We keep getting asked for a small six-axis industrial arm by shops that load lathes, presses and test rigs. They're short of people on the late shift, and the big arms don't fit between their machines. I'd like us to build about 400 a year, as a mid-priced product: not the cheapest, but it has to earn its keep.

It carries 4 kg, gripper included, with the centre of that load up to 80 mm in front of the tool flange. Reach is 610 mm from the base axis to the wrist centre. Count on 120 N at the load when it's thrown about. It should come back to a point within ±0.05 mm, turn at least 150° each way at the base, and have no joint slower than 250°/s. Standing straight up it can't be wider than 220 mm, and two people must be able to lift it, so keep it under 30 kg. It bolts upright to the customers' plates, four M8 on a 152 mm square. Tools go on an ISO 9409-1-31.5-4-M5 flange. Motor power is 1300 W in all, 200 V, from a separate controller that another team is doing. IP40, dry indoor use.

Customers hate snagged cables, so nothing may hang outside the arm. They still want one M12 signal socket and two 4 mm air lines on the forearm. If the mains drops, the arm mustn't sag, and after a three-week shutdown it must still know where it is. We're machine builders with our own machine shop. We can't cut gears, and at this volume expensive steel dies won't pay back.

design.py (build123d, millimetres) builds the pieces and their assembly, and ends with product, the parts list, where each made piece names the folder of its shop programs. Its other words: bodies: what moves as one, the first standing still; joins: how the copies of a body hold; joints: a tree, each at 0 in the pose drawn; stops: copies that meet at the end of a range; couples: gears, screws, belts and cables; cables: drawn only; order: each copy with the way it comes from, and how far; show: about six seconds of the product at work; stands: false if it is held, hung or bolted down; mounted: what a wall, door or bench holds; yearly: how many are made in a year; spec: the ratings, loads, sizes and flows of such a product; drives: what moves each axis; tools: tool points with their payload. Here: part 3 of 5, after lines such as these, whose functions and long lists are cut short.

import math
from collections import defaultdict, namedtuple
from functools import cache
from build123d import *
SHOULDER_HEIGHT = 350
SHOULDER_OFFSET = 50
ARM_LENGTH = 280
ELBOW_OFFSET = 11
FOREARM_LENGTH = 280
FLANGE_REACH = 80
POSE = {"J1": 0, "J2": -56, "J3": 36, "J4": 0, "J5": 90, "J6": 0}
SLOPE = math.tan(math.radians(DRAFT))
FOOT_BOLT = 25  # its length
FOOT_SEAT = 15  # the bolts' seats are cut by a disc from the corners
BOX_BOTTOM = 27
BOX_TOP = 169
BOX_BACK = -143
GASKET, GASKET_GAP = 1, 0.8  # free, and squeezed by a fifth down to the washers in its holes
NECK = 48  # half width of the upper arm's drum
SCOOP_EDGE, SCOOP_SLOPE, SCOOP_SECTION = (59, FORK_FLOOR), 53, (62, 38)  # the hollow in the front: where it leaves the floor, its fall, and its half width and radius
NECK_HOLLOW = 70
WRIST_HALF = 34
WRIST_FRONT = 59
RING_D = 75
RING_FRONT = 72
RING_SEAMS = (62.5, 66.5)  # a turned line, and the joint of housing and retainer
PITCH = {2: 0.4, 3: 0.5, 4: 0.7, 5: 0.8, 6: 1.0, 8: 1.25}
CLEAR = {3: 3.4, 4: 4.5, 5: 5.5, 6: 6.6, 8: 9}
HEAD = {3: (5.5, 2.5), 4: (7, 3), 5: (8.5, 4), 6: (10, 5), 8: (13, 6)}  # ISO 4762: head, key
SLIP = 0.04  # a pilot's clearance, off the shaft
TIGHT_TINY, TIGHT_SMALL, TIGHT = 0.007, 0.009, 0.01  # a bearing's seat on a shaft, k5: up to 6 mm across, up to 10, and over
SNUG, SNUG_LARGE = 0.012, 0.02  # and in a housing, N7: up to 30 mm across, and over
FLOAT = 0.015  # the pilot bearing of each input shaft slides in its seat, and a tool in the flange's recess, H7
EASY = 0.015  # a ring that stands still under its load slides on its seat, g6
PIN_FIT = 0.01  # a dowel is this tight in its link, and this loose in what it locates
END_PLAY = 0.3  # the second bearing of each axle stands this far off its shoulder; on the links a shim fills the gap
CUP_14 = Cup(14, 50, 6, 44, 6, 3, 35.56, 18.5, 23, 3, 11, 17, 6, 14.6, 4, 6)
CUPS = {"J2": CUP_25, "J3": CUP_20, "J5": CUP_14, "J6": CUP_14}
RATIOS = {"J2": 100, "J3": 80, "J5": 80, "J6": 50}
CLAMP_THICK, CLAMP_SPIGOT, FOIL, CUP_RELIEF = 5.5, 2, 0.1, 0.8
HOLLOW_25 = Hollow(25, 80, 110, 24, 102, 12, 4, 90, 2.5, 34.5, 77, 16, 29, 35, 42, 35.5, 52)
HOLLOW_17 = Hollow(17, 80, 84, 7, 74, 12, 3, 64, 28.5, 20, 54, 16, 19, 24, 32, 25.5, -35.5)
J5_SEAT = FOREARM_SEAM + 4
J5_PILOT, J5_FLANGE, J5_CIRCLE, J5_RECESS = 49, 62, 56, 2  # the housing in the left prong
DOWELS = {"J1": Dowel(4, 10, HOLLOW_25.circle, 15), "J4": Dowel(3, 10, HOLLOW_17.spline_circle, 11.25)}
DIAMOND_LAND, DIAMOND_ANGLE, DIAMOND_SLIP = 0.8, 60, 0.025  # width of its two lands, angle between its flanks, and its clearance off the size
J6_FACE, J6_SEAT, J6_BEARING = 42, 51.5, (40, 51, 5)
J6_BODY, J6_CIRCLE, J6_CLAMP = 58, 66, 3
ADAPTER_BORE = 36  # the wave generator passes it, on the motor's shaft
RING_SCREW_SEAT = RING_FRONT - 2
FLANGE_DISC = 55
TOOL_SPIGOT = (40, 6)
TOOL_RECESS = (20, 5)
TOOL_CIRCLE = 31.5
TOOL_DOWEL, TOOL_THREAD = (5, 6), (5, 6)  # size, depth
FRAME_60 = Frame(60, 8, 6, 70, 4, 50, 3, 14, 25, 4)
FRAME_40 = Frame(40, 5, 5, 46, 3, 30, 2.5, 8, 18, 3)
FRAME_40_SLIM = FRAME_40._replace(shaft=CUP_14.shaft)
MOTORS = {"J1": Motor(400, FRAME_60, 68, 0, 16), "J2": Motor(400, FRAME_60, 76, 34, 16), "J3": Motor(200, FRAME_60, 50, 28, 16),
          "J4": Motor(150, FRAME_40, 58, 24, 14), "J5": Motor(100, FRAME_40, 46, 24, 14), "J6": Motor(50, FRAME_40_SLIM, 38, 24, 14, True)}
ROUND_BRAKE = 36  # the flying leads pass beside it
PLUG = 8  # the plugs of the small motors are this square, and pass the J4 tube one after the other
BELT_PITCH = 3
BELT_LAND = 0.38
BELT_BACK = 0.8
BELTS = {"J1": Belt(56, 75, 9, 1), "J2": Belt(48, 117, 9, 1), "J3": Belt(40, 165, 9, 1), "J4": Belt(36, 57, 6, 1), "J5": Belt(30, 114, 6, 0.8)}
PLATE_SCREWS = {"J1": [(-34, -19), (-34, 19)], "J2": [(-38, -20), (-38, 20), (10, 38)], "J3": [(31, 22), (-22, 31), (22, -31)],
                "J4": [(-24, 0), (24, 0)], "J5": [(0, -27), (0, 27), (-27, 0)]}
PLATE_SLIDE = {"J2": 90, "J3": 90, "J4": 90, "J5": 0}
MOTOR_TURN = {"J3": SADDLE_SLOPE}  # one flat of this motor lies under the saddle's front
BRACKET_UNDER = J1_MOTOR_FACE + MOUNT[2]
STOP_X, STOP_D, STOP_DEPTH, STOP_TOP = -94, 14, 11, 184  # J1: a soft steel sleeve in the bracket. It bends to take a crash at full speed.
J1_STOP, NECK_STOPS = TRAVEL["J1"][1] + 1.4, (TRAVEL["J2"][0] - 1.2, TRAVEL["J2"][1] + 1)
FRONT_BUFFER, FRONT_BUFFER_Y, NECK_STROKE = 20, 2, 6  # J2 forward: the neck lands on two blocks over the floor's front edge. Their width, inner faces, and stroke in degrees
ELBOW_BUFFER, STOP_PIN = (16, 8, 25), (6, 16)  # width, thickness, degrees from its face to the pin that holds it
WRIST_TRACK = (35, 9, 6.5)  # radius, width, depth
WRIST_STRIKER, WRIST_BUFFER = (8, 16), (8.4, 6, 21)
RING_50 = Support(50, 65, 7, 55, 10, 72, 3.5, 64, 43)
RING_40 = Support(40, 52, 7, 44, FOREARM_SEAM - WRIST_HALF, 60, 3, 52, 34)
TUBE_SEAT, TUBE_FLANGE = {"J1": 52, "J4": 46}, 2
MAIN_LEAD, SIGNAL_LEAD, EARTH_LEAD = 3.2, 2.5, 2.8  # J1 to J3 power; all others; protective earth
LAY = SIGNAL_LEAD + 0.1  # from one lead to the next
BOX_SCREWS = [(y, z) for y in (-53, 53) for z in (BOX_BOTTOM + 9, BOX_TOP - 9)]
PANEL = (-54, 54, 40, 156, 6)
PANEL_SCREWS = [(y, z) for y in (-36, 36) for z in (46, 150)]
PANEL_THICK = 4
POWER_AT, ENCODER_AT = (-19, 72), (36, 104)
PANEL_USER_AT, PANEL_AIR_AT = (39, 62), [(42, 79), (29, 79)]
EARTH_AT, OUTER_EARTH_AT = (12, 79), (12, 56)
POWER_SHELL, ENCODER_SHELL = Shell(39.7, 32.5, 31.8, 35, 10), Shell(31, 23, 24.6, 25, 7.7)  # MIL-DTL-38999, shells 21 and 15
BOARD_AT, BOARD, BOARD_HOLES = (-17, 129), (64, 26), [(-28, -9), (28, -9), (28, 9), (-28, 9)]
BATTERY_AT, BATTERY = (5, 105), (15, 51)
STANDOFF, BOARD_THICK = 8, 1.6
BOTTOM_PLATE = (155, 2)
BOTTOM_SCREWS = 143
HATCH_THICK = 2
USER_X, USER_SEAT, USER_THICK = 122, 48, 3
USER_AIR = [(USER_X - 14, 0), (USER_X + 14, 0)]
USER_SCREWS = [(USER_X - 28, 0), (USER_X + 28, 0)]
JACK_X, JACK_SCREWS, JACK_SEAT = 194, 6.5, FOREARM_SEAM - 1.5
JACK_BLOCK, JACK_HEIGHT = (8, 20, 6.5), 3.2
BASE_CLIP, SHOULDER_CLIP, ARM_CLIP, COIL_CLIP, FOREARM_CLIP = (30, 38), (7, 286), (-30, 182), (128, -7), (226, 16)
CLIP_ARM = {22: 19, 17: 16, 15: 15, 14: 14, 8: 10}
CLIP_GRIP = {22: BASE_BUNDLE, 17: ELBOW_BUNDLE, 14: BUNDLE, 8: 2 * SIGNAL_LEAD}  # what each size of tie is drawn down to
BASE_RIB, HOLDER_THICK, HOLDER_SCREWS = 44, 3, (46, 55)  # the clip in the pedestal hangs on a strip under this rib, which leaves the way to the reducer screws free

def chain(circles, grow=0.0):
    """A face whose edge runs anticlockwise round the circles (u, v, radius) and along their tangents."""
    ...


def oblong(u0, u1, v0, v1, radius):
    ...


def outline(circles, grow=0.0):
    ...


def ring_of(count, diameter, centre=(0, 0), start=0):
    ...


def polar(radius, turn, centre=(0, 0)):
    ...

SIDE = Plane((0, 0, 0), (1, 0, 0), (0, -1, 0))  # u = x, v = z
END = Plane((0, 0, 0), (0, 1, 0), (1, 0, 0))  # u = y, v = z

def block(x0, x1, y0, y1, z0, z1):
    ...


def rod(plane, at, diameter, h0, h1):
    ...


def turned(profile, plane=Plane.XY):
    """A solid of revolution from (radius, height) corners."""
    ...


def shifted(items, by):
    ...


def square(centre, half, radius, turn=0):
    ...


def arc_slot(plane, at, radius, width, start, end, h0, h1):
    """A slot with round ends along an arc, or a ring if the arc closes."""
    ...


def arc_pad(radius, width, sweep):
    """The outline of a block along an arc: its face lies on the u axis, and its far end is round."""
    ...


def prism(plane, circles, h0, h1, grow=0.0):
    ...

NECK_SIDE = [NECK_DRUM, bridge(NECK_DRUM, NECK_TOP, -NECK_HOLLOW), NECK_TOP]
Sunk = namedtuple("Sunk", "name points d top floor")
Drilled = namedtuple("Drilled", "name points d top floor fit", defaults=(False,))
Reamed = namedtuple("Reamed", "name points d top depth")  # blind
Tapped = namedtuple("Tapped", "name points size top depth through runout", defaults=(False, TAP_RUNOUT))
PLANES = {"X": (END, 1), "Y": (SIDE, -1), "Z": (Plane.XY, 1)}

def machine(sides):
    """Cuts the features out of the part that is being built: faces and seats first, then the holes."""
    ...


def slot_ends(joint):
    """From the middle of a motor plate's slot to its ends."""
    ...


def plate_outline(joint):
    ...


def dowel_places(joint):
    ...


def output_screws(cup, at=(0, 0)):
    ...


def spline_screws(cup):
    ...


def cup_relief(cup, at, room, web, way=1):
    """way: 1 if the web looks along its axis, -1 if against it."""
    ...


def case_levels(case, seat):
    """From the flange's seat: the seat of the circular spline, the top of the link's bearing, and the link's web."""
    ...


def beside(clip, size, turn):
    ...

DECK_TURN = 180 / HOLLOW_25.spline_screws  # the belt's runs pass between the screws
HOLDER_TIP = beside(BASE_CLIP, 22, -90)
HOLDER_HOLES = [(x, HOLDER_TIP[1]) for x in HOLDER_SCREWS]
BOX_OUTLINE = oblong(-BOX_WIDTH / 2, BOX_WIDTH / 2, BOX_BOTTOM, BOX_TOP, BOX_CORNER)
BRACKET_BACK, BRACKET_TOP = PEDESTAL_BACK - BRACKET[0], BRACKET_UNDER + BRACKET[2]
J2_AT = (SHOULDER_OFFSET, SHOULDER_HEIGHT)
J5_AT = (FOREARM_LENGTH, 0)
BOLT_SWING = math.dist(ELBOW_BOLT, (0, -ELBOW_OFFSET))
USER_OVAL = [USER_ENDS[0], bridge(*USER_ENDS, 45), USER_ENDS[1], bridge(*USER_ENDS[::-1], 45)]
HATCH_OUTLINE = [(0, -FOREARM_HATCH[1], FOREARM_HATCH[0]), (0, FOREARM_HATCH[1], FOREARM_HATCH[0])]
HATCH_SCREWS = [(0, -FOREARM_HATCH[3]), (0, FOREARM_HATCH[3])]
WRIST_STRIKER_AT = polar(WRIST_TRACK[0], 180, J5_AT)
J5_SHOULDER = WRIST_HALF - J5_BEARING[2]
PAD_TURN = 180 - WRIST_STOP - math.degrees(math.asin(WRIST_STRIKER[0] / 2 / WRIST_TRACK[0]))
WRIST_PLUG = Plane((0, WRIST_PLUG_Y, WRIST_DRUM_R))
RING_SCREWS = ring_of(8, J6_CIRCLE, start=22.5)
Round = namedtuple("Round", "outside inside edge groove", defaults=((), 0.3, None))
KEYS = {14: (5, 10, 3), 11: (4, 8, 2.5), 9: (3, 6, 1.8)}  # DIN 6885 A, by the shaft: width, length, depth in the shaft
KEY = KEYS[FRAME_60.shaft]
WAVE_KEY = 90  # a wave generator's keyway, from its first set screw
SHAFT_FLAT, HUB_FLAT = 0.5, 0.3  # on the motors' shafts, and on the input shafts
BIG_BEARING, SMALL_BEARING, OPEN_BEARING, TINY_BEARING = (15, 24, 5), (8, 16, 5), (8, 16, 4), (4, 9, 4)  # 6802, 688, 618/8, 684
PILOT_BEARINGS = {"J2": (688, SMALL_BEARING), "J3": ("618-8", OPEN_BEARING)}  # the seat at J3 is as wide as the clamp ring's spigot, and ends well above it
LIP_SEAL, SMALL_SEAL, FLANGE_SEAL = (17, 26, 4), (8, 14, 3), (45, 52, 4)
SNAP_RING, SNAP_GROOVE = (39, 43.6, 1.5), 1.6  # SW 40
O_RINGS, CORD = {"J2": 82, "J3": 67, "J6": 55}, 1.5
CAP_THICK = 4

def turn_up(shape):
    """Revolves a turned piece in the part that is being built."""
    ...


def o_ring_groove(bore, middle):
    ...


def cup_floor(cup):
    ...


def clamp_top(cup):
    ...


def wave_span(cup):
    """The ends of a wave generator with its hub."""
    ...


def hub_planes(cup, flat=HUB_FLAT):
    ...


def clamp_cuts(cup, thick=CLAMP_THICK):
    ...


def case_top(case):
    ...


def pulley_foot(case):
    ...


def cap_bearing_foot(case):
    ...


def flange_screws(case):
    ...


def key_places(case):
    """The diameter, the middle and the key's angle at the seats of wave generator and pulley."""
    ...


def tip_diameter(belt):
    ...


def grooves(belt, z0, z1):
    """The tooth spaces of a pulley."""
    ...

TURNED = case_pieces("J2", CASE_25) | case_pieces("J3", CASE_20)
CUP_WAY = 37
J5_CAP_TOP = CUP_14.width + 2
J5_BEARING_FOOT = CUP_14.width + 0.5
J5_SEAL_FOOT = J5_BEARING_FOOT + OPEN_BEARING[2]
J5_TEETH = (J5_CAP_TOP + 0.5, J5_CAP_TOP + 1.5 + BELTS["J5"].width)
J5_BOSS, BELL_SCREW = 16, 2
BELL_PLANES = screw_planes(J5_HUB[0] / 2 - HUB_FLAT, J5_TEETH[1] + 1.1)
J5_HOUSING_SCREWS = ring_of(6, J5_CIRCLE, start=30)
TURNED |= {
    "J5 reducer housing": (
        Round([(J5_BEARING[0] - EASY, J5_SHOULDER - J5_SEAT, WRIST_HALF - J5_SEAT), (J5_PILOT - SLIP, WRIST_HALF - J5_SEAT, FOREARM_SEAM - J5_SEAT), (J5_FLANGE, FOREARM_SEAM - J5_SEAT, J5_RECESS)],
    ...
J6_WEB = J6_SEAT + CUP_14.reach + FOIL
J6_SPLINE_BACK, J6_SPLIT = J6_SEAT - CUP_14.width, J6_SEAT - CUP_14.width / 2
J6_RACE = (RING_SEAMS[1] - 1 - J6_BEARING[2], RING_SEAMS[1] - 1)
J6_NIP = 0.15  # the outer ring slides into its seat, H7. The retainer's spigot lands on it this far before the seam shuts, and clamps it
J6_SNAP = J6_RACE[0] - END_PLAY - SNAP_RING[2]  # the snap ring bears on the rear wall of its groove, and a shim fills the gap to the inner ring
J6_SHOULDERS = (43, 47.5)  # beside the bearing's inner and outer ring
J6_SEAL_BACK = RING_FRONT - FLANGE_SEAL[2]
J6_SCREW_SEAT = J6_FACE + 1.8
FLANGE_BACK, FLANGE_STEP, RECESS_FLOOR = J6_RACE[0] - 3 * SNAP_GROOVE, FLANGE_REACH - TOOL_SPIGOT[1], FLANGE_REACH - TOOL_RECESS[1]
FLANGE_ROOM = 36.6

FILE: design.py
TURNED |= {
    "J6 pilot ring": (Round([(ADAPTER_BORE - EASY, J6_FACE, J6_FACE + 3)], [(FRAME_40.pilot - SNUG_LARGE, J6_FACE, J6_FACE + 3)]), {}),
    "J6 adapter": (
        Round([(J6_BODY - SLIP, J6_FACE, J6_SPLIT - 0.5)], [(ADAPTER_BORE, J6_FACE, J6_SPLINE_BACK), (CUP_14.outside, J6_SPLINE_BACK, J6_SPLIT - 0.5)], 0.4, o_ring_groove(J6_BODY, J6_FACE + 3)),
        {"-Z": [Sunk("counterbores", spline_screws(CUP_14), 6, J6_FACE, J6_SCREW_SEAT), Drilled("circular spline screws", spline_screws(CUP_14), CLEAR[3], J6_SCREW_SEAT, J6_SPLINE_BACK + 0.5),
                Tapped("motor screws", ring_of(4, FRAME_40.circle, start=45), 3, J6_FACE, J6_SPLINE_BACK - J6_FACE, True)]}),
    "J6 reducer housing": (
        Round([(J6_BODY - SLIP, J6_SPLIT, WRIST_FRONT), (RING_D, WRIST_FRONT, RING_SEAMS[1])],
              [(CUP_14.outside, J6_SPLIT, J6_SEAT), (CUP_WAY, J6_SEAT, FLANGE_BACK - 0.5), (J6_SHOULDERS[1], FLANGE_BACK - 0.5, J6_RACE[0]), (J6_BEARING[1] + FLOAT, J6_RACE[0], RING_SEAMS[1])],
              0.4, (RING_D - 0.6, RING_SEAMS[0] - 0.3, RING_SEAMS[0] + 0.3)),
        {"-Z": [Drilled("housing screws", RING_SCREWS, CLEAR[3], WRIST_FRONT, RING_SEAMS[1] + 0.5), Tapped("circular spline screws", spline_screws(CUP_14), 3, J6_SEAT, FLANGE_BACK - 0.5 - J6_SEAT, True)]}),
    "J6 retainer": (
        Round([(J6_BEARING[1] - SLIP, J6_RACE[1], RING_SEAMS[1] + J6_NIP), (RING_D, RING_SEAMS[1] + J6_NIP, RING_FRONT)], [(J6_SHOULDERS[1], J6_RACE[1], J6_SEAL_BACK), (FLANGE_SEAL[1], J6_SEAL_BACK, RING_FRONT)]),
        {"+Z": [Sunk("counterbores", RING_SCREWS, 6.2, RING_FRONT, RING_SCREW_SEAT), Drilled("housing screws", RING_SCREWS, CLEAR[3], RING_SCREW_SEAT, RING_SEAMS[1] - 0.5)]}),
    "J6 clamp ring": (Round([(CUP_14.bore - EASY, -CUP_14.reach - CLAMP_SPIGOT, cup_floor(CUP_14)), (CUP_14.boss, cup_floor(CUP_14), cup_floor(CUP_14) + J6_CLAMP)]), clamp_cuts(CUP_14, J6_CLAMP)),
    "Tool flange": (
        Round([(J6_BEARING[0] + TIGHT, FLANGE_BACK, J6_RACE[1]), (J6_SHOULDERS[0], J6_RACE[1], RING_SEAMS[1]), (FLANGE_SEAL[0], RING_SEAMS[1], RING_FRONT + 0.3),
               (FLANGE_DISC, RING_FRONT + 0.3, FLANGE_STEP), (TOOL_SPIGOT[0] - 0.02, FLANGE_STEP, FLANGE_REACH)],
              [(FLANGE_ROOM, FLANGE_BACK, J6_WEB), (CUP_14.bore, J6_WEB, RECESS_FLOOR), (TOOL_RECESS[0] + FLOAT, RECESS_FLOOR, FLANGE_REACH)], 0.4, (SNAP_RING[0], J6_SNAP, J6_SNAP + SNAP_GROOVE)),
        {"-Z": [cup_relief(CUP_14, (0, 0), FLANGE_ROOM - 1, J6_WEB, -1), Tapped("output screws", output_screws(CUP_14), 3, J6_WEB, RECESS_FLOOR - J6_WEB, True)],
         "+Z": [Reamed("dowel hole", ring_of(1, TOOL_CIRCLE, start=90), TOOL_DOWEL[0], FLANGE_REACH, TOOL_DOWEL[1]),
                Tapped("tool screws", ring_of(4, TOOL_CIRCLE, start=45), TOOL_THREAD[0], FLANGE_REACH, TOOL_THREAD[1], runout=1.6)]})}


@cache
def make_turned(name):
    shape, cuts = TURNED[name]
    with BuildPart() as piece:
        turn_up(shape)
        machine(cuts)
    return piece.part


def make_j5_bell_pulley():
    with BuildPart() as pulley:
        turn_up(TURNED["J5 bell pulley"][0])
        add(grooves(BELTS["J5"], J5_TEETH[0] - 1, J5_TEETH[1] + 1), mode=Mode.SUBTRACT)
        add([rod(plane, (0, 0), BELL_SCREW, -1, J5_BOSS / 2) for plane in BELL_PLANES], mode=Mode.SUBTRACT)
    return pulley.part


# The J1 pulley has no flange: it slides up into its belt.
HOLLOW_PULLEYS = {"J1": Round([(tip_diameter(BELTS["J1"]), -7, 5)], [(43, -7, -4), (HOLLOW_25.bore + 0.5, -4, 0), (HOLLOW_25.hub, 0, 5)]),
                  "J4": Round([(tip_diameter(BELTS["J4"]), -10, -3), (38, -3, 3)], [(HOLLOW_17.bore + 0.5, -10, 0), (HOLLOW_17.hub, 0, 3)])}
HOLLOW_UNITS = {"J1": HOLLOW_25, "J4": HOLLOW_17}


def pulley_web(joint):
    return HOLLOW_PULLEYS[joint].inside[-2][1]


def hollow_pulley_cuts(joint):
    return {"-Z": [Drilled("screw holes", ring_of(6, HOLLOW_UNITS[joint].hub_circle), CLEAR[3], pulley_web(joint), 0.5)]}


@cache
def make_hollow_pulley(joint):
    _, start, end = HOLLOW_PULLEYS[joint].outside[0]
    with BuildPart() as pulley:
        turn_up(HOLLOW_PULLEYS[joint])
        add(grooves(BELTS[joint], start - 1, end), mode=Mode.SUBTRACT)
        machine(hollow_pulley_cuts(joint))
    return pulley.part


# Each tube's flange is shut in between its reducer and the link that this turns.
CABLE_TUBES = {"J1": Round([(HOLLOW_25.bore - 2, -69, 0), (TUBE_SEAT["J1"] - 0.15, 0, TUBE_FLANGE - 0.05)], [(23, -69, TUBE_FLANGE - 0.05)], 0.7),
               "J4": Round([(HOLLOW_17.bore - 1.5, -70, 0), (TUBE_SEAT["J4"] - 0.15, 0, TUBE_FLANGE - 0.05)], [(15, -70, TUBE_FLANGE - 0.05)], 0.5)}
STOP_FOOT, STOP_SCREW_SEAT = BRACKET_TOP - STOP_DEPTH, BRACKET_UNDER + 30
STOP_SLEEVE = Round([(STOP_D - 2 * SLIP, 0, STOP_TOP - STOP_FOOT)], [(CLEAR[5], 0, STOP_SCREW_SEAT - STOP_FOOT), (9, STOP_SCREW_SEAT - STOP_FOOT, STOP_TOP - STOP_FOOT)], 0.4)


@cache
def make_cable_tube(joint):
    with BuildPart() as part:
        turn_up(CABLE_TUBES[joint])
    return part.part


def make_stop_sleeve():
    with BuildPart() as sleeve:
        turn_up(STOP_SLEEVE)
    return sleeve.part


# ======== Flat pieces. A cut-out is an outline; a tap is (u, v, size, pitch).

Blank = namedtuple("Blank", "shape thick cut_outs taps", defaults=((), ()))


def holes(points, diameter):
    return [[(u, v, diameter / 2)] for u, v in points]


def taps(points, size, pitch=None):
    return [(u, v, size, pitch or PITCH[size]) for u, v in points]


def motor_plate(joint):
    frame = MOTORS[joint].frame
    cut_outs, tapped = holes([(0, 0)], frame.pilot + 0.4), taps(ring_of(4, frame.circle, start=45 + MOTOR_TURN.get(joint, 0)), frame.screw)
    slots = [[(u + du, v + dv, CLEAR[frame.screw] / 2) for du, dv in slot_ends(joint)] for u, v in PLATE_SCREWS[joint]]
    return Blank(plate_outline(joint), frame.plate, cut_outs + slots, tapped)


def front_buffer():
    """It lies over the edge between the fork's floor and the scoop, and its crown fits the hollow of the neck."""
    x, z, _ = NECK_SIDE[1]
    centre = polar(math.hypot(x, z), math.degrees(math.atan2(z, x)) - NECK_STOPS[1], J2_AT)
    crown_r, corner_r, (edge, floor) = NECK_HOLLOW - (NECK - FRONT_BUFFER_Y) * SLOPE, 2, SCOOP_EDGE
    toe = polar(corner_r, 90 - SCOOP_SLOPE, polar(11, -SCOOP_SLOPE, SCOOP_EDGE))
    front, rear = [(*polar(crown_r - corner_r, turn, centre), corner_r) for turn in (60, 75)]
    return shifted([(edge - 6, floor + corner_r, corner_r), (edge - 0.3 * math.tan(math.radians(SCOOP_SLOPE / 2)), floor - 0.3, -0.3), (*toe, corner_r), front, (*centre, crown_r), rear], (-edge, -floor))


def socket_holes(shell, at=(0, 0)):
    return [(at[0] + u * shell.pitch / 2, at[1] + v * shell.pitch / 2) for u in (-1, 1) for v in (-1, 1)]


SOCKETS = {"Power socket": (POWER_SHELL, POWER_AT), "Encoder socket": (ENCODER_SHELL, ENCODER_AT)}
BATTERY_SCREW = beside(BATTERY_AT, BATTERY[0], -90)
GASKET_OPENING = [(-25, BOX_BOTTOM + 35, 31), (25, BOX_BOTTOM + 35, 31), (53, 125, 3), (41, BOX_TOP - 8, 3), (-41, BOX_TOP - 8, 3), (-53, 125, 3)]
BLANKS = {
    **{f"{joint} motor plate": motor_plate(joint) for joint in PLATE_SLIDE},
    "Clip holder": Blank([(*HOLDER_TIP, 6), (*HOLDER_HOLES[1], 6)], HOLDER_THICK, holes(HOLDER_HOLES, CLEAR[4]), taps([HOLDER_TIP], 4)),
    "J2 front buffer": Blank(front_buffer(), FRONT_BUFFER),
    "J3 buffer": Blank(arc_pad(BOLT_SWING, ELBOW_BUFFER[0], ELBOW_BUFFER[2]), ELBOW_BUFFER[1], holes([polar(BOLT_SWING, ELBOW_BUFFER[2])], STOP_PIN[0] - 0.3)),
    "J5 buffer": Blank(arc_pad(WRIST_TRACK[0], WRIST_BUFFER[0], WRIST_BUFFER[2]), WRIST_BUFFER[1]),
    "Bottom plate": Blank([(0, 0, BOTTOM_PLATE[0] / 2)], BOTTOM_PLATE[1], holes(ring_of(4, BOTTOM_SCREWS, start=45), CLEAR[4])),
    "Box gasket": Blank(BOX_OUTLINE, GASKET, holes(BOX_SCREWS, 9.2) + [GASKET_OPENING]),
    "Connector plate": Blank(oblong(*PANEL), PANEL_THICK, holes(PANEL_SCREWS, CLEAR[4]) + [[(*at, shell.body / 2 + 0.25)] for shell, at in SOCKETS.values()],
                             taps([hole for socket in SOCKETS.values() for hole in socket_holes(*socket)] + shifted(BOARD_HOLES, BOARD_AT), 3)
                             + taps([EARTH_AT, OUTER_EARTH_AT, BATTERY_SCREW], 4) + taps(PANEL_AIR_AT, 8, 1) + taps([PANEL_USER_AT], 12, 1)),
    "Forearm hatch": Blank(HATCH_OUTLINE, HATCH_THICK, holes(HATCH_SCREWS, CLEAR[3])),
    "User plate": Blank(shifted(USER_OVAL, (-USER_X, 0)), USER_THICK, holes(shifted(USER_SCREWS, (-USER_X, 0)), CLEAR[3]), taps(shifted(USER_AIR, (-USER_X, 0)), 8, 1) + taps([(0, 0)], 12, 1))}


@cache
def make_plate(name):
    blank = BLANKS[name]
    with BuildPart() as plate:
        with BuildSketch():
            add(outline(blank.shape))
            for shape in blank.cut_outs:
                add(outline(shape), mode=Mode.SUBTRACT)
            for u, v, size, _ in blank.taps:
                with Locations((u, v)):
                    Circle(size / 2, mode=Mode.SUBTRACT)
        extrude(amount=blank.thick)
    return plate.part


JACK_CUTS = {"+Z": [Drilled("screw holes", [(0, -JACK_SCREWS), (0, JACK_SCREWS)], CLEAR[3], JACK_BLOCK[2], -0.5)]}
JACK_JIG = {"+X": [Tapped("jack screw", [(0, JACK_HEIGHT)], 3, JACK_BLOCK[0] / 2, JACK_BLOCK[0], True)]}


def make_tension_block():
    with BuildPart() as part:
        Box(*JACK_BLOCK, align=(Align.CENTER, Align.CENTER, Align.MIN))
        machine(JACK_CUTS)
        machine(JACK_JIG)
    return part.part


def make_battery_board():
    with BuildPart() as board:
        with BuildSketch():
            Rectangle(*BOARD)
            with Locations(*BOARD_HOLES):
                Circle(1.6, mode=Mode.SUBTRACT)
        extrude(amount=BOARD_THICK)
    return board.part


# ======== Bought units

ON_BASE = (Align.CENTER, Align.CENTER, Align.MIN)


def drill(points, diameter, z0, z1):
    add([rod(Plane.XY, at, diameter, z0, z1) for at in points], mode=Mode.SUBTRACT)


def threads(points, size, z0, z1, male=False, pitch=None):
    return [{"male": male, "d": size, "pitch": pitch or PITCH[size], "from": [u, v, z0], "to": [u, v, z1]} for u, v in points]


def dowel_bore(joint, face, way):
    """The hole in a reducer's output, which meets the link's dowel as the unit is mounted."""
    dowel = DOWELS[joint]
    drill([polar(dowel.circle / 2, {"J1": 180 - dowel.turn, "J4": 90 + dowel.turn}[joint])], dowel.d + PIN_FIT, face, face + way * (dowel.length / 2 + 0.5))


def driven_bore(diameter, z0, z1, turn=0):
    """A hub's bore; from 9 mm it has a keyway."""
    add(rod(Plane.XY, (0, 0), diameter, z0, z1), mode=Mode.SUBTRACT)
    if diameter in KEYS:
        width, _, depth = KEYS[diameter]
        add(Rot(0, 0, turn) * block(0, diameter / 2 + width - depth + (0.3 if width > 3 else 0.2), -width / 2, width / 2, z0, z1), mode=Mode.SUBTRACT)


def hub_down(cup):
    """Turns a wave generator over in its cup, or back."""
    return Pos(0, 0, wave_span(cup)[1]) * Rot(180, 0, 0)


def hub_threads(cup):
    level = cup.width + cup.hub_length / 2
    return [{"male": False, "d": cup.screw, "pitch": PITCH[cup.screw], "from": plain((*polar(cup.hub / 2, turn), level)), "to": plain((*polar(cup.shaft / 2, turn), level))} for turn in (0, -90)]


@cache
def make_circular_spline(cup):
    with BuildPart() as ring:
        turn_up(Round([(cup.outside, 0, cup.width)], edge=0.01 * cup.outside))
        drill([(0, 0)], 1.002 * cup.teeth, 0, cup.width)
        drill(spline_screws(cup), cup.screw + 0.5, 0, cup.width)
    return ring.part


@cache
def make_flexspline(cup):
    r, wall, boss, foot, floor = 0.4965 * cup.teeth, 0.012 * cup.teeth, cup.boss / 2, -cup.reach, cup_floor(cup)
    with BuildPart() as part:
        add(turned([(0, foot), (boss, foot), (boss, foot + wall / 2), (r - 4 * wall, foot + wall / 2), (r - wall / 2, foot + 4 * wall), (r - wall / 2, -wall), (r, 0), (r, cup.width),
                    (r - 1.5 * wall, cup.width), (r - 1.5 * wall, foot + 4.5 * wall), (r - 4.5 * wall, foot + 1.5 * wall), (boss, foot + 1.5 * wall), (boss, floor), (0, floor)]))
        drill([(0, 0)], cup.bore, foot, floor)
        drill(output_screws(cup), cup.screw + 0.5, foot, floor)
    return part.part


@cache
def make_wave_generator(cup):
    """As it is sold: the hub stands up, its keyway lies toward +y, and its set screws toward +x and -y."""
    ball, race, top = 0.07 * cup.teeth, 0.41 * cup.teeth, cup.width + cup.hub_length
    with BuildPart() as cam:
        Cylinder(0.475 * cup.teeth, wave_span(cup)[1], align=ON_BASE)  # it is drawn round
        add(arc_slot(Plane.XY, (0, 0), race, 0.8 * ball, 0, 360, cup.width / 2, cup.width), mode=Mode.SUBTRACT)
        with Locations((0, 0, cup.width / 2)), PolarLocations(race, 23):
            Sphere(ball / 2)
        Cylinder(cup.hub / 2, top, align=ON_BASE)
        driven_bore(cup.shaft, 0, top, WAVE_KEY)
        add([hub_down(cup) * rod(plane, (0, 0), cup.screw, -1, cup.hub / 2) for plane in hub_planes(cup)], mode=Mode.SUBTRACT)
    return cam.part


def make_friction_foil(cup):
    with BuildPart() as foil:
        Cylinder(cup.boss / 2, FOIL, align=ON_BASE)
        Hole(cup.bore / 2 + 0.05)
        drill(output_screws(cup), cup.screw + 0.5, 0, FOIL)
    return foil.part


@cache
def make_hollow_flexspline(unit):
    """With the outer ring of the crossed roller bearing."""
    with BuildPart() as ring:
        turn_up(Round([(unit.body, -unit.depth, 0), (unit.flange, 0, unit.thick)], [(unit.shaft + 0.6, -unit.depth, unit.thick - 5), (unit.body + 0.6, unit.thick - 5, unit.thick)], 0.6))
        drill(ring_of(unit.screws, unit.circle), CLEAR[unit.screw], 0, unit.thick)
        if unit is HOLLOW_25:
            dowel_bore("J1", 0, 1)
    return ring.part


@cache
def make_hollow_circular_spline(unit):
    """With the inner ring of the crossed roller bearing."""
    with BuildPart() as ring:
        turn_up(Round([(unit.body, unit.thick - 4.7, unit.reach)], [(unit.shaft + 0.6, unit.thick - 4.7, unit.reach)], 0.5))
        drill(ring_of(unit.spline_screws, unit.spline_circle), unit.screw, unit.reach - 2.5 * unit.screw, unit.reach)
        if unit is HOLLOW_17:
            dowel_bore("J4", unit.reach, -1)
    return ring.part


def hub_holes(unit):
    return unit.hub_end, unit.hub_end - math.copysign(5, unit.hub_end)


@cache
def make_hollow_input(unit):
    if unit.hub_end > 0:
        steps = [(unit.shaft, 0.5 - unit.depth, unit.reach + 0.4), (unit.hub, unit.reach + 0.4, unit.hub_end)]
    else:
        steps = [(unit.hub, unit.hub_end, -unit.depth - 0.4), (unit.shaft, -unit.depth - 0.4, unit.reach - 0.5)]
    with BuildPart() as shaft:
        turn_up(Round(steps, [(unit.bore, steps[0][1], steps[-1][2])]))
        drill(ring_of(6, unit.hub_circle), 3, *hub_holes(unit))
    return shaft.part


def motor_length(motor):
    return motor.stator + motor.brake + motor.encoder


def motor_case(frame, z0, z1):
    """A length of the square case, its corners cut back for the flange screws."""
    with BuildPart() as case:
        with BuildSketch(Plane.XY.offset(z0)):
            Rectangle(frame.side, frame.side)
            with GridLocations(frame.side, frame.side, 2, 2):
                RectangleRounded(frame.side - 0.707 * frame.circle + 2 * frame.screw + 0.6, frame.side - 0.707 * frame.circle + 2 * frame.screw + 0.6, frame.screw, mode=Mode.SUBTRACT)
        extrude(amount=z1 - z0)
    return case.part


@cache
def make_motor_stator(motor):
    frame = motor.frame
    with BuildPart() as stator:
        add(prism(Plane.XY, square((0, 0), frame.side / 2, frame.corner), -frame.flange, 0))
        add(motor_case(frame, -motor.stator, -frame.flange))
        add(rod(Plane.XY, (0, 0), frame.pilot, 0, frame.pilot_height))
        drill(ring_of(4, frame.circle, start=45), CLEAR[frame.screw], -frame.flange, 0)
        drill([(0, 0)], frame.shaft + 0.2, -motor.stator, frame.pilot_height)
        drill([(0, 0)], frame.side / 2 + 1, 7 - motor.stator, -frame.flange - 4)
    return stator.part


@cache
def make_motor_rotor(motor):
    frame = motor.frame
    radius, end = frame.shaft / 2, frame.shaft_length
    with BuildPart() as rotor:
        turn_up(Round([(frame.shaft, 1 - motor.stator - motor.brake, 7.5 - motor.stator), (frame.side / 2, 7.5 - motor.stator, -frame.flange - 4.5), (frame.shaft, -frame.flange - 4.5, end)], edge=0.5))
        if frame is FRAME_60:
            add(prism(END, [(0, end - 12.5, KEY[0] / 2), (0, end - 3.5, KEY[0] / 2)], radius - KEY[2], radius - KEY[2] + KEY[0]))
        else:
            flat = block(radius - SHAFT_FLAT, radius + 1, -radius, radius, 5, end)
            add([flat, flat.rotate(Axis.Z, -90)] if frame is FRAME_40_SLIM else flat, mode=Mode.SUBTRACT)
    return rotor.part


@cache
def make_motor_brake(motor):
    with BuildPart() as brake:
        ends = (-motor.stator - motor.brake, -motor.stator)
        add(rod(Plane.XY, (0, 0), ROUND_BRAKE, *ends) if motor.flying_leads else motor_case(motor.frame, *ends))
        drill([(0, 0)], motor.frame.shaft + 0.2, *ends)
    return brake.part


def plug_mouths(motor):
    """Where the power and the encoder lead leave their keyed plugs, toward +x; flying leads leave toward +z."""
    side = motor.frame.side
    if motor.flying_leads:
        return [((ROUND_BRAKE + SIGNAL_LEAD) / 2, way * LAY / 2, -motor.stator - motor.brake) for way in (1, -1)]
    return [(side / 2 - 1, way * side / 8, 5 - motor_length(motor)) for way in (-1, 1)]


@cache
def make_motor_encoder(motor):
    side, end = motor.frame.side, -motor_length(motor)
    with BuildPart() as encoder:
        add(prism(Plane.XY, oblong(-0.36 * side, 0.2 * side, -0.3 * side, 0.3 * side, 0.2 * side), end, end + motor.encoder))
        fillet(encoder.faces().sort_by(Axis.Z)[0].edges(), 2)
        for x, y, z in plug_mouths(motor):
            add(block(0, x + SIGNAL_LEAD / 2, y - 3, y + 3, z - PLUG, z) if motor.flying_leads else block(0, x, y - side / 10, y + side / 10, z - PLUG / 2, z + PLUG / 2))
    return encoder.part


def pulley_length(belt):
    return belt.width + 1 + 2 * belt.rim


@cache
def make_pulley(joint, flanged=True):
    belt, frame = BELTS[joint], MOTORS[joint].frame
    tip, length = tip_diameter(belt), pulley_length(belt)
    with BuildPart() as pulley:
        add(rod(Plane.XY, (0, 0), tip, 0, length))
        add(grooves(belt, 0, length), mode=Mode.SUBTRACT)
        if flanged:
            add([rod(Plane.XY, (0, 0), tip + 4, z, z + belt.rim) for z in (0, length - belt.rim)])
        driven_bore(frame.shaft, 0, length)
        add(rod(END, (0, length / 2), frame.screw, 0, tip), mode=Mode.SUBTRACT)
    return pulley.part

@cache
def make_belt(joint):
    """Drawn in place: one pulley turns about the origin, the other about x = centres."""
    belt = BELTS[joint]
    pitch_r = belt.teeth * BELT_PITCH / math.tau
    loop = lambda r: chain([(0, 0, r), (belt.centres, 0, r)])
    r = pitch_r - BELT_LAND - 0.3
    lag = -belt.teeth / 4 % 1  # pitches from the start of each bend and each run to its first tooth
    half = ring_of(belt.teeth, 2 * r, start=90 + 360 * lag / belt.teeth)[:belt.teeth // 2] + [(x + lag * BELT_PITCH, -r) for x in range(0, belt.centres, BELT_PITCH)]
    teeth = half + [(belt.centres - u, -v) for u, v in half]
    with BuildPart() as part:
        with BuildSketch(Plane.XY.offset(-belt.width / 2)):
            add(loop(pitch_r + BELT_BACK))
            add(loop(pitch_r - BELT_LAND + 0.01), mode=Mode.SUBTRACT)
            with Locations(*teeth):
                Circle(0.85)
        extrude(amount=belt.width)
    return part.part


@cache
def make_bearing_ring(size, outer):
    bore, outside, width = size
    split = bore + (outside - bore) * (0.325 if outside < 30 else 0.35)
    with BuildPart() as ring:
        turn_up(Round([(outside if outer else split, 0, width)], [(split + 0.5 if outer else bore, 0, width)], 0.3))
        if outside > 30:  # its row of balls is drawn as a ring
            with Locations((0, 0, width / 2)):
                Torus(split / 2 + 0.5, 0.22 * width + 0.03 * outer, mode=Mode.SUBTRACT if outer else Mode.ADD)
    return ring.part


def make_lip_seal(shaft, seat, width):
    inner, outer = shaft / 2, seat / 2 + 0.1  # its rubber case is pressed in
    case = 0.3 * width
    with BuildPart() as seal:
        add(turned([(outer, 0), (outer, width), (inner + 1, width), (inner + 0.6, width / 2), (inner - 0.1, case), (inner + 0.6, 0.3), (inner + 1.6, 0.3), (inner + 1.8, width - case), (outer - case, width - case), (outer - case, 0)]))
    return seal.part


def make_o_ring(bore):
    with BuildPart() as ring:
        Torus((bore + CORD) / 2, CORD / 2)
    return ring.part


def make_key(width, length):
    with BuildPart() as key:
        with BuildSketch():
            SlotOverall(length, width)
        extrude(amount=width)
    return key.part


BUTTON = {3: (5.7, 1.65, 2), 4: (7.6, 2.2, 2.5)}  # ISO 7380: head, height, key


def socket(across_flats, top, depth):
    add(Solid.extrude(Face(Wire.make_polygon([(u, v, top) for u, v in ring_of(6, across_flats / math.cos(math.pi / 6))])), (0, 0, -depth)), mode=Mode.SUBTRACT)


def shank(size, length):
    return [(0, -length), (0.39 * size, -length), (size / 2, 0.11 * size - length), (size / 2, 0)]


def make_cap_screw(size, length):
    head, key = HEAD[size]
    with BuildPart() as screw:
        add(turned(shank(size, length) + [(head / 2, 0), (head / 2, 0.9 * size), (head / 2 - 0.1 * size, size), (0, size)]))
        socket(key, size, 0.55 * size)
    return screw.part


def make_button_screw(size, length):
    head, height, key = BUTTON[size]
    with BuildPart() as screw:
        add(turned(shank(size, length) + [(head / 2, 0), (head / 2, 0.15 * height), (0.45 * head, 0.4 * height), (0.22 * head, height), (0, height)]))
        socket(key, height, 0.7 * height)
    return screw.part


def make_set_screw(size, length):
    with BuildPart() as screw:
        add(turned(shank(size, length) + [(0, 0)]))
        socket(size / 2, 0, size / 2)
    return screw.part


WASHERS = {4: (4.3, 9, GASKET_GAP), 6: (6.4, 12, 1.6), 8: (8.4, 16, 1.6)}  # ISO 7089
WASHER_THICK = WASHERS[8][2]
LOCK_WASHER = (4.3, 8, 1)  # drawn without its teeth
SHIMS = {ring.bore: (ring.bore + 0.1, ring.bore + 3.5, END_PLAY) for ring in (RING_40, RING_50)}  # chosen at assembly, so that each link's two bearings and the tool flange have no end play
J1_BUFFER_BORE = STOP_D - 0.5  # it is stretched over its pin


def make_washer(bore, outside, thick):
    with BuildPart() as washer:
        Cylinder(outside / 2, thick, align=ON_BASE)
        Hole(bore / 2)
    return washer.part


def make_snap_ring():
    with BuildPart() as ring:
        add(make_washer(*SNAP_RING))
        add(block(0, SNAP_RING[1], -2, 2, 0, SNAP_RING[2]), mode=Mode.SUBTRACT)
    return ring.part


def make_dowel(diameter, length):
    with BuildPart() as pin:
        turn_up(Round([(diameter, 0, length)], edge=0.1 * diameter))
    return pin.part


def make_diamond_dowel(diameter, length):
    """The lower half is the round shank. The upper half is the head, with its lands toward +y and -y."""
    half_width = DIAMOND_LAND / 2 + diameter / 2 * math.tan(math.radians(DIAMOND_ANGLE / 2))
    with BuildPart() as pin:
        turn_up(Round([(diameter, 0, length / 2), (diameter - DIAMOND_SLIP, length / 2, length)], edge=0.1 * diameter))
        with BuildSketch(Plane.XY.offset(length / 2)):
            Circle(diameter)
            Polygon(*[(way * u, way * v) for way in (1, -1) for u, v in ((half_width, 0), (DIAMOND_LAND / 2, diameter / 2), (-DIAMOND_LAND / 2, diameter / 2))], align=None, mode=Mode.SUBTRACT)
        extrude(amount=length / 2, mode=Mode.SUBTRACT)
    return pin.part


def make_pull_dowel(diameter, length):
    with BuildPart() as pin:
        add(make_dowel(diameter, length))
        drill([(0, 0)], 5, length / 2, length)
    return pin.part


def make_buffer(diameter, height):
    with BuildPart() as buffer:
        Cylinder(diameter / 2, height, align=ON_BASE)
    return buffer.part


def make_cable_bush(hole, grip, bundle):
    with BuildPart() as bush:
        turn_up(Round([(hole + 0.6, -grip, 0), (hole + 4, 0, 3)], [(bundle, -grip, 3)], 0.6))
    return bush.part


def make_panel_socket(shell):
    with BuildPart() as part:
        add(prism(Plane.XY, square((0, 0), shell.flange / 2, 3), 0, 2.5))
        add(rod(Plane.XY, (0, 0), shell.body, -8, 0))
        add(rod(Plane.XY, (0, 0), shell.clamp + 6, -16, -8))  # the cable clamp
        drill([(0, 0)], shell.clamp, -16, -8)
        add(rod(Plane.XY, (0, 0), shell.mouth, 2.5, 14.5))
        drill([(0, 0)], shell.mouth - 4, 0, 14.5)
        add(block(shell.mouth / 2 - 3.5, shell.mouth / 2 - 1.5, -1, 1, 0, 14.5))  # the key
        drill(socket_holes(shell), CLEAR[3], 0, 2.5)
    return part.part


INLINE_PLUG = 22
INLINE_PLUGS = [(FOREARM_CLIP[0] - 31, FOREARM_CLIP[1] + way * 4.2) for way in (-1, 1)]  # each pair on its self-adhesive foot
INLINE_WIDTHS = {"Inline plug": PLUG, "Inline encoder plug": 7}  # power and encoder of J6: neither half of one pair fits the other


def make_inline_plug(name):
    with BuildPart() as pair:
        Box(INLINE_PLUG, INLINE_WIDTHS[name], PLUG, align=ON_BASE)
    return pair.part


def make_user_socket():
    with BuildPart() as part:
        turn_up(Round([(12, -7, 0), (15, 0, 9)], edge=0.5))
        drill([(0, 0)], 12, 3, 9)
        add(rod(Plane.XY, (0, 0), 8, 3, 8))
    return part.part


def make_air_fitting():
    with BuildPart() as part:
        with BuildSketch():
            RegularPolygon(5, 6, major_radius=False, rotation=30)
        extrude(amount=4.5)
        add(rod(Plane.XY, (0, 0), 8, -7, 0))
        add(rod(Plane.XY, (0, 0), 8.5, 4.5, 7.5))
        drill([(0, 0)], 4, -7, 7.5)
    return part.part


CLIP_BAND = 1.4
TIE = (2.5, 1)  # width, thickness
BATTERY_X = BOX_BACK + CLIP_BAND + BATTERY[0] / 2


def make_clip(size, screw):
    """A P-clip: the bundle runs along y, the screw stands at +x."""
    grip = CLIP_GRIP.get(size, size)
    middle, width = grip / 2 + CLIP_BAND, 2 * screw + 3
    with BuildPart() as clip:
        add(rod(SIDE, (0, middle), 2 * middle, -width / 2, width / 2))
        add(block(0, CLIP_ARM[size] + screw + 1, -width / 2, width / 2, 0, 2 * CLIP_BAND))
        add(rod(SIDE, (0, middle), grip, -width, width), mode=Mode.SUBTRACT)
        drill([(CLIP_ARM[size], 0)], CLEAR[screw], 0, 2 * CLIP_BAND)
    return clip.part


def make_cable_tie():
    """Round the J6 brake and its two leads."""
    width, thick = TIE
    inside = [(0, 0, ROUND_BRAKE / 2)] + [(x, y, SIGNAL_LEAD / 2) for x, y, _ in sorted(plug_mouths(MOTORS["J6"]))]
    with BuildPart() as tie:
        add(prism(Plane.XY, inside, 0, width, thick))
        add(prism(Plane.XY, inside, 0, width), mode=Mode.SUBTRACT)
    return tie.part


def make_standoff(size, length, across_flats, stud):
    with BuildPart() as part:
        with BuildSketch():
            RegularPolygon(across_flats / 2, 6, major_radius=False)
        extrude(amount=length)
        add(rod(Plane.XY, (0, 0), size, -stud, 0))
        drill([(0, 0)], size, length - 2 * size, length)
    return part.part


BOARD_POST = (3, STANDOFF, 5.5, 4)


def make_battery_pack():
    with BuildPart() as pack:
        Cylinder(BATTERY[0] / 2, BATTERY[1])
        fillet(pack.edges().filter_by(GeomType.CIRCLE), 1)
    return pack.part


def make_earth_tag():
    with BuildPart() as tag:
        Cylinder(4, 1, align=ON_BASE)
        add(block(0, 9, -2, 2, 0, 1))
        add(block(6, 12, -3.2, 3.2, 0, 4))
        drill([(0, 0)], 4.3, 0, 1)
    return tag.part


# ======== Where everything sits, in the order in which it goes together

BASE = Pos(0, 0, FOOT_BOLT - WASHER_THICK - FOOT_SEAT)  # the top of the user's mounting plate; the tips of the foot bolts in it are at z = 0
SHOULDER = BASE * Rot(0, 0, POSE["J1"])
ARM = SHOULDER * Pos(SHOULDER_OFFSET, 0, SHOULDER_HEIGHT) * Rot(0, POSE["J2"], 0)
ELBOW = ARM * Pos(0, 0, ARM_LENGTH) * Rot(0, POSE["J3"], 0) * Pos(0, 0, ELBOW_OFFSET)
FOREARM = ELBOW * Rot(POSE["J4"], 0, 0)
WRIST = FOREARM * Pos(FOREARM_LENGTH, 0, 0) * Rot(0, POSE["J5"], 0)
FLANGE = WRIST * Rot(POSE["J6"], 0, 0)
LINKS = {"base": BASE, "shoulder": SHOULDER, "upper arm": ARM, "elbow": ELBOW, "forearm": FOREARM, "wrist": WRIST, "flange": FLANGE}
PARENT = dict(zip(POSE, LINKS))
CHILD = dict(zip(POSE, list(LINKS)[1:]))
WAYS = {"+X": (1, 0, 0), "-X": (-1, 0, 0), "+Y": (0, 1, 0), "-Y": (0, -1, 0), "+Z": (0, 0, 1), "-Z": (0, 0, -1)}
FLIP = Rot(180, 0, 0)

PLACES = defaultdict(list)
BODIES = {link: [] for link in LINKS}
ORDER, JOINS, JOINTS, COUPLES, MOTOR_COPIES, MOTOR_PLACES, EARTH_PLACES = [], [], [], [], {}, {}, {}


def spot(place, point=(0, 0, 0)):
    return (place * Pos(*point)).position


def way_of(place, way=(0, 0, 1)):
    return spot(place, way) - spot(place)


def plain(vector):
    return [round(value, 4) for value in vector]


def on(link, side, at, level, turn=0):
    """A place on a link whose z looks toward that side; turn swings its x from the first of the two other axes toward the second."""
    plane, sense = PLANES[side[1]]
    x_dir = plane.x_dir * math.cos(math.radians(turn)) + plane.y_dir * math.sin(math.radians(turn))
    return LINKS[link] * Location(Plane(plane.from_local_coords((*at, sense * level)), x_dir, WAYS[side]))


def copy(piece, body, place):
    PLACES[piece].append(place)
    name = f"{piece}-{len(PLACES[piece])}"
    BODIES.setdefault(body, []).append(name)
    return name


def step(steps, copies, way, travel=60):
    steps.append({"put": copies, "from": plain(way), "travel": travel})
    return copies[0]


def put(steps, piece, body, place, way=(0, 0, 1), travel=60):
    return step(steps, [copy(piece, body, place)], way_of(place, way), travel)


def put_group(steps, name, inner, way, travel):
    steps.append({"group": name, "steps": inner})
    step(steps, ["@" + name], way, travel)


def screws(steps, piece, body, places, travel=150):
    step(steps, [copy(piece, body, place) for place in places], way_of(places[0]), travel)


def screws_on(steps, piece, link, side, points, level, travel=150):
    screws(steps, piece, link, [on(link, side, at, level) for at in points], travel)


def round_about(place, points, level):
    return [place * Pos(u, v, level) for u, v in points]


def bearing(steps, number, place, outer_body, inner_body, way=(0, 0, 1)):
    """Gives its outer and its inner ring."""
    rings = [copy(f"Bearing {number} outer ring", outer_body, place), copy(f"Bearing {number} inner ring", inner_body, place)]
    step(steps, rings, way_of(place, way))
    return rings


def hinge(name, link, place):
    JOINTS.append({"name": name, "type": "hinge", "on": link, "moves": name, "at": plain(spot(place)), "axis": plain(way_of(place))})


def motor_name(joint):
    return f"Motor {MOTORS[joint].watts} W" + (" braked" if MOTORS[joint].brake else "")


def put_motor(steps, joint, place, rotor_place):
    """z of the place is the shaft, x the way its leads leave. Gives the stator."""
    name, link = motor_name(joint), PARENT[joint]
    parts = [copy(f"{name} stator", link, place), copy(f"{name} rotor", f"{joint} motor", rotor_place), copy(f"{name} encoder", link, place)]
    MOTOR_COPIES[joint], MOTOR_PLACES[joint] = parts[:2], place
    hinge(f"{joint} motor", link, place)
    return step(steps, parts + ([copy(f"{name} brake", link, place)] if MOTORS[joint].brake else []), way_of(place, (0, 0, -1)))


def screw_motor(steps, joint):
    frame = MOTORS[joint].frame
    screw = "Cap screw M4x12" if joint == "J1" else "Cap screw M4x10" if frame is FRAME_60 else "Cap screw M3x8"
    screws(steps, screw, PARENT[joint], [p * FLIP for p in round_about(MOTOR_PLACES[joint], ring_of(4, frame.circle, start=45), -frame.flange)])


def fit_pulley(steps, joint, body, place, kind="Pulley"):
    frame = MOTORS[joint].frame
    pulley = put(steps, f"{kind} {BELTS[joint].teeth} teeth", body, place)
    tip, length, piece = (frame.shaft / 2 + KEY[0] - KEY[2], 8, "Set screw M4x8") if frame is FRAME_60 else (frame.shaft / 2 - SHAFT_FLAT, 6, "Set screw M3x6")
    put(steps, piece, body, place * Pos(tip + length, 0, pulley_length(BELTS[joint]) / 2) * Rot(0, 90, 0))
    return pulley


def motor_set(joint, plate_place, motor_place, belt_place, input_pulley, plate="plate", turn=0):
    """Gives the steps that put a motor and its pulley on its plate, and the step that loops the slack belt over the pulley's flange. The belt's x runs from the reducer to the motor."""
    link, belt, inner = PARENT[joint], BELTS[joint], []
    put(inner, f"{joint} motor {plate}", link, plate_place)
    foot = belt_place * Pos(belt.centres, 0, -pulley_length(belt) / 2) * Rot(0, 0, turn)
    put_motor(inner, joint, motor_place, foot * Pos(0, 0, (spot(motor_place) - spot(foot)).dot(way_of(foot))))
    screw_motor(inner, joint)
    pulley = fit_pulley(inner, joint, f"{joint} motor", foot)
    name = copy(f"{joint} belt", link, belt_place)
    COUPLES.append({"follows": f"{joint} motor", "drive": f"{joint} input", "between": [pulley, input_pulley], "belt": name})
    return inner, {"put": [name], "in_place": "wound"}


def fit_belt_drive(joint, plate_place, motor_place, belt_place, input_pulley, way, screw, screw_places):
    """The motor set goes in with its belt, which slides on to the reducer's pulley: that has no flange. The plate is pulled tight by a spring scale, and screwed down."""
    inner, belt = motor_set(joint, plate_place, motor_place, belt_place, input_pulley)
    put_group(ORDER, f"{joint} motor set", inner + [belt], way, 160)
    screws(ORDER, screw, PARENT[joint], screw_places)


def fit_dowel(steps, joint, casting, side, face):
    """Its shank is pressed into the link. Its head stands out toward that side, with both lands on the bolt circle."""
    link, (diameter, length, _, turn) = CHILD[joint], DOWELS[joint]
    place = on(link, side, dowel_places(joint)[0], face, turn) * Pos(0, 0, -length / 2)
    JOINS.append([put(steps, f"Dowel {diameter}x{length}", link, place, travel=40), casting, "press"])


def gear_down(joint, follower, ratio, wave, output):
    COUPLES.append({"follows": follower, "drive": joint, "ratio": ratio, "between": [wave, output], "unit": True})


def fit_hub_screws(steps, body, place, size, planes):
    for plane in planes:
        put(steps, f"Set screw M{size}x5", body, place * Location(plane.offset(5)))


def fit_cup(steps, joint, place, screw, clamp=CLAMP_THICK):
    """place: the circular spline's seat, on the driven link. Gives the flexspline."""
    cup, link = CUPS[joint], CHILD[joint]
    put(steps, f"Friction foil {cup.size}", link, place * Pos(0, 0, -cup.reach - FOIL), travel=80)
    output = put(steps, f"{joint} reducer flexspline", link, place, travel=80)
    put(steps, f"{joint} clamp ring", link, place, travel=80)
    screws(steps, screw, link, round_about(place, output_screws(cup), cup_floor(cup) + clamp))
    return output


def fit_wave_generator(steps, joint, body, place, flat=HUB_FLAT):
    wave = put(steps, f"{joint} reducer wave generator", body, place * hub_down(CUPS[joint]))
    fit_hub_screws(steps, body, place, CUPS[joint].screw, hub_planes(CUPS[joint], flat))
    return wave


def fit_hollow_unit(steps, joint, hub, screw):
    """hub: the seat of its pulley, z along the joint. It is bolted on by its flexspline's flange."""
    unit, link, child, shaft = HOLLOW_UNITS[joint], PARENT[joint], CHILD[joint], f"{joint} input"
    turning = unit.hub_end > 0  # the flexspline is the output
    place = hub * Pos(0, 0, abs(unit.hub_end)) * (FLIP if turning else Location())
    seats = [(link, place * Rot(0, 0, DECK_TURN * turning)), (child, LINKS[child] * LINKS[link].inverse() * place)]
    flange, spline = seats[::-1] if turning else seats
    parts = [copy(f"{joint} reducer flexspline", *flange), copy(f"{joint} reducer circular spline", *spline), copy(f"{joint} reducer input", shaft, place)]
    step(steps, parts, way_of(place), 110)
    screws(steps, screw, flange[0], round_about(flange[1], ring_of(unit.screws, unit.circle), unit.thick))
    hinge(shaft, link, hub)
    gear_down(joint, shaft, -unit.ratio if turning else unit.ratio + 1, parts[2], parts[0 if turning else 1])


def fit_hollow_pulley(steps, joint, hub, screw):
    """Gives the pulley and the belt's place."""
    shaft = f"{joint} input"
    pulley = put(steps, f"{joint} hollow pulley", shaft, hub, (0, 0, -1), 160)
    screws(steps, screw, shaft, [p * FLIP for p in round_about(hub, ring_of(6, HOLLOW_UNITS[joint].hub_circle), pulley_web(joint))], 160)
    _, start, end = HOLLOW_PULLEYS[joint].outside[0]
    return pulley, hub * Pos(0, 0, (start + end) / 2)


def fit_hollow_ring(joint, ring, at, half_width, screw):
    """It slides into the support bearing, and is drawn out by its jacking threads."""
    link, level = PARENT[joint], -half_width - ring.length
    put(ORDER, f"Shim ring {ring.bore}", link, on(link, "-Y", at, -half_width))
    put(ORDER, f"Hollow ring {ring.bore}", link, on(link, "-Y", at, level))
    screws_on(ORDER, screw, link, "-Y", ring_of(6, ring.circle, at), level - ring.thick)


def fit_forked_joint(joint, case, casting, at, child_at, seat, turn, half_width, lengths, before=None):
    """A link between two cheeks, on a bearing at each side; a cup set drives it on the left. Gives the input pulley and the belt's place.

    lengths: of the screws in the cup, the circular spline and the flange.
    """
    link, child, shaft, cup, inner = PARENT[joint], CHILD[joint], f"{joint} input", case.cup, []
    level, mouth, _ = case_levels(case, seat)
    place = on(link, "+Y", at, level, turn)
    cup_screw, spline_screw, flange_screw = [f"Cap screw M{cup.screw}x{length}" for length in lengths]
    body = put(inner, casting, child, LINKS[child])
    right, _ = bearing(inner, 6810, on(child, "-Y", child_at, RING_50.width - half_width), child, link)
    left, _ = bearing(inner, 6800 + case.bearing[0] // 5, on(child, "+Y", child_at, mouth - case.bearing[2]), child, link)
    if before:
        before(inner, body)
    put_group(ORDER, child + " set", inner, way_of(ARM), 200)

    put(ORDER, f"{joint} reducer housing", link, place, travel=80)
    output = fit_cup(ORDER, joint, on(child, "+Y", child_at, level), cup_screw)
    put(ORDER, f"{joint} reducer circular spline", link, place)
    screws(ORDER, spline_screw, link, round_about(place, spline_screws(cup), cup.width))

    inner = []
    cap = put(inner, f"{joint} bearing cap", link, place)
    main = bearing(inner, 6802, place * Pos(0, 0, cap_bearing_foot(case)), link, shaft, (0, 0, -1))
    seal = put(inner, "Lip seal", link, place * Pos(0, 0, cap_bearing_foot(case) - LIP_SEAL[2]), (0, 0, -1))
    put(inner, f"{joint} O-ring", link, place * Pos(0, 0, TURNED[f"{joint} bearing cap"][0].groove[1] + 1), (0, 0, -1))
    spindle = put(inner, f"{joint} input shaft", shaft, place, (0, 0, -1))
    for diameter, z, angle in key_places(case):
        width, _, depth = KEYS[diameter]
        put(inner, f"Key {width}", shaft, place * Rot(0, 0, angle) * Pos(diameter / 2 - depth, 0, z) * Rot(0, 90, 0))
    wave = fit_wave_generator(inner, joint, shaft, place)
    number, size = PILOT_BEARINGS[joint]
    _, pilot = bearing(inner, number, place * Pos(0, 0, clamp_top(cup) - size[2]), child, shaft, (0, 0, -1))
    pulley = fit_pulley(inner, joint, shaft, place * Pos(0, 0, pulley_foot(case)), "Plain pulley")
    put_group(ORDER, f"{joint} input set", inner, way_of(place), 80)
    screws(ORDER, flange_screw, link, round_about(place, flange_screws(case), case_top(case) + CAP_THICK))

    fit_hollow_ring(joint, RING_50, at, half_width, "Cap screw M3x10")
    JOINS.extend([*pair, "press"] for pair in ((right, body), (left, body), (seal, cap), (main[0], cap), (main[1], spindle), (pilot, spindle), (wave, spindle)))
    hinge(shaft, link, place)
    gear_down(joint, shaft, -RATIOS[joint], wave, output)
    return pulley, place * Pos(0, 0, pulley_foot(case) + pulley_length(BELTS[joint]) / 2)


def fit_arc_pad(steps, piece, link, floor, turned_over):
    """floor: on the joint's axis, with x along the block's face. The two of a joint are alike, and one is turned over."""
    if turned_over:
        return put(steps, piece, link, floor * Pos(0, 0, BLANKS[piece].thick) * FLIP, (0, 0, -1), 30)
    return put(steps, piece, link, floor, travel=30)


def fit_wrist():
    """The wrist body turns on two ball bearings, and the cup only drives it. Gives the input pulley and the belt's place."""
    shaft, inner = "J5 input", []
    place = on("forearm", "+Y", J5_AT, J5_SEAT, 180)
    body = put(inner, "Wrist body", "wrist", WRIST)
    right, _ = bearing(inner, 6808, on("wrist", "-Y", (0, 0), RING_40.width - WRIST_HALF), "wrist", "forearm")
    left, _ = bearing(inner, 6809, on("wrist", "+Y", (0, 0), J5_SHOULDER), "wrist", "forearm")
    for way in (-1, 1):
        JOINS.append([fit_arc_pad(inner, "J5 buffer", "wrist", on("wrist", "-Y", (0, 0), WRIST_TRACK[2] - WRIST_HALF, way * PAD_TURN), way > 0), body, "glue"])
    put(inner, "Set screw M4x5", "wrist", WRIST * Location(WRIST_PLUG), travel=20)
    put_group(ORDER, "wrist set", inner, way_of(FOREARM, (1, 0, 0)), 200)

    striker = put(ORDER, "J5 stop pin", "forearm", on("forearm", "-Y", WRIST_STRIKER_AT, WRIST_TRACK[2] - WRIST_HALF - 0.5))
    put(ORDER, "J5 reducer housing", "forearm", place)
    screws(ORDER, "Cap screw M3x12", "forearm", round_about(place, J5_HOUSING_SCREWS, J5_RECESS))
    fit_hollow_ring("J5", RING_40, J5_AT, WRIST_HALF, "Cap screw M3x8")
    output = fit_cup(ORDER, "J5", on("wrist", "+Y", (0, 0), J5_SEAT), "Cap screw M3x14")
    put(ORDER, "J5 reducer circular spline", "forearm", place)

    inner = []
    cap = put(inner, "J5 bearing cap", "forearm", place)
    main = bearing(inner, "618-8", place * Pos(0, 0, J5_BEARING_FOOT), "forearm", shaft, (0, 0, -1))
    spindle = put(inner, "J5 input shaft", shaft, place, (0, 0, -1))
    seal = put(inner, "J5 lip seal", "forearm", place * Pos(0, 0, J5_SEAL_FOOT))
    wave = fit_wave_generator(inner, "J5", shaft, place)
    _, pilot = bearing(inner, 684, place * Pos(0, 0, clamp_top(CUP_14) - TINY_BEARING[2]), "wrist", shaft, (0, 0, -1))
    pulley = put(inner, "J5 bell pulley", shaft, place)
    fit_hub_screws(inner, shaft, place, BELL_SCREW, BELL_PLANES)
    put_group(ORDER, "J5 input set", inner, way_of(place), 80)
    screws(ORDER, "Cap screw M3x12", "forearm", round_about(place, spline_screws(CUP_14), J5_CAP_TOP))
    JOINS.extend([*pair, "press"] for pair in ((right, body), (left, body), (striker, "Forearm-1"), (seal, cap), (main[0], cap), (main[1], spindle), (pilot, spindle), (wave, spindle), (pulley, spindle)))
    hinge(shaft, "forearm", place)
    gear_down("J5", shaft, -RATIOS["J5"], wave, output)
    return pulley, place * Pos(0, 0, sum(J5_TEETH) / 2)


def fit_j6():
    """It is built up on the tool flange, from the front to the back, and goes into the wrist as one."""
    module, inner, shaft = [], [], "J6 motor"
    axis, turning, face = on("wrist", "+X", (0, 0), 0), on("flange", "+X", (0, 0), 0), on("wrist", "+X", (0, 0), J6_FACE, 180)
    seat, back = on("wrist", "-X", (0, 0), J6_SEAT, 180), (0, 0, -1)
    flange = put(module, "Tool flange", "flange", turning)
    retainer = put(inner, "J6 retainer", "wrist", axis)
    seal = put(inner, "J6 lip seal", "wrist", axis * Pos(0, 0, J6_SEAL_BACK))
    put_group(module, "retainer set", inner, way_of(axis, back), 60)
    _, race = bearing(module, 4005, axis * Pos(0, 0, J6_RACE[0]), "wrist", "flange", back)
    put(module, f"Shim ring {J6_BEARING[0]}", "flange", turning * Pos(0, 0, J6_RACE[0] - END_PLAY), back)
    JOINS.append([put(module, "Snap ring", "flange", turning * Pos(0, 0, J6_SNAP), back), flange, "snap"])
    output = fit_cup(module, "J6", on("flange", "-X", (0, 0), J6_SEAT), "Cap screw M3x10", J6_CLAMP)
    put(module, "J6 reducer housing", "wrist", axis, back)
    put(module, "J6 reducer circular spline", "wrist", seat)
    put(module, "J6 adapter", "wrist", axis, back)
    screws_on(module, "Button screw M3x12", "wrist", "-X", spline_screws(CUP_14), J6_SCREW_SEAT)
    put(module, "J6 O-ring", "wrist", axis * Pos(0, 0, TURNED["J6 adapter"][0].groove[1] + 1), back)

    inner = []
    stator = put_motor(inner, "J6", face, face)
    pilot = put(inner, "J6 pilot ring", "wrist", axis)
    wave = fit_wave_generator(inner, "J6", shaft, seat, SHAFT_FLAT)
    tie = copy("Cable tie", "wrist", face * Pos(0, 0, plug_mouths(MOTORS["J6"])[0][2] + 2))
    put_group(module, "J6 motor set", inner + [{"put": [tie], "in_place": "tied"}], way_of(axis, back), 60)
    screw_motor(module, "J6")
    put_group(ORDER, "J6 set", module, way_of(axis), 100)
    screws_on(ORDER, "Cap screw M3x18", "wrist", "+X", RING_SCREWS, RING_SCREW_SEAT, 60)
    JOINS.extend([[tie, f"{motor_name('J6')} brake-1", "tie"]] + [[*pair, "press"] for pair in ((seal, retainer), (race, flange), (pilot, stator))])
    gear_down("J6", shaft, -RATIOS["J6"], wave, output)
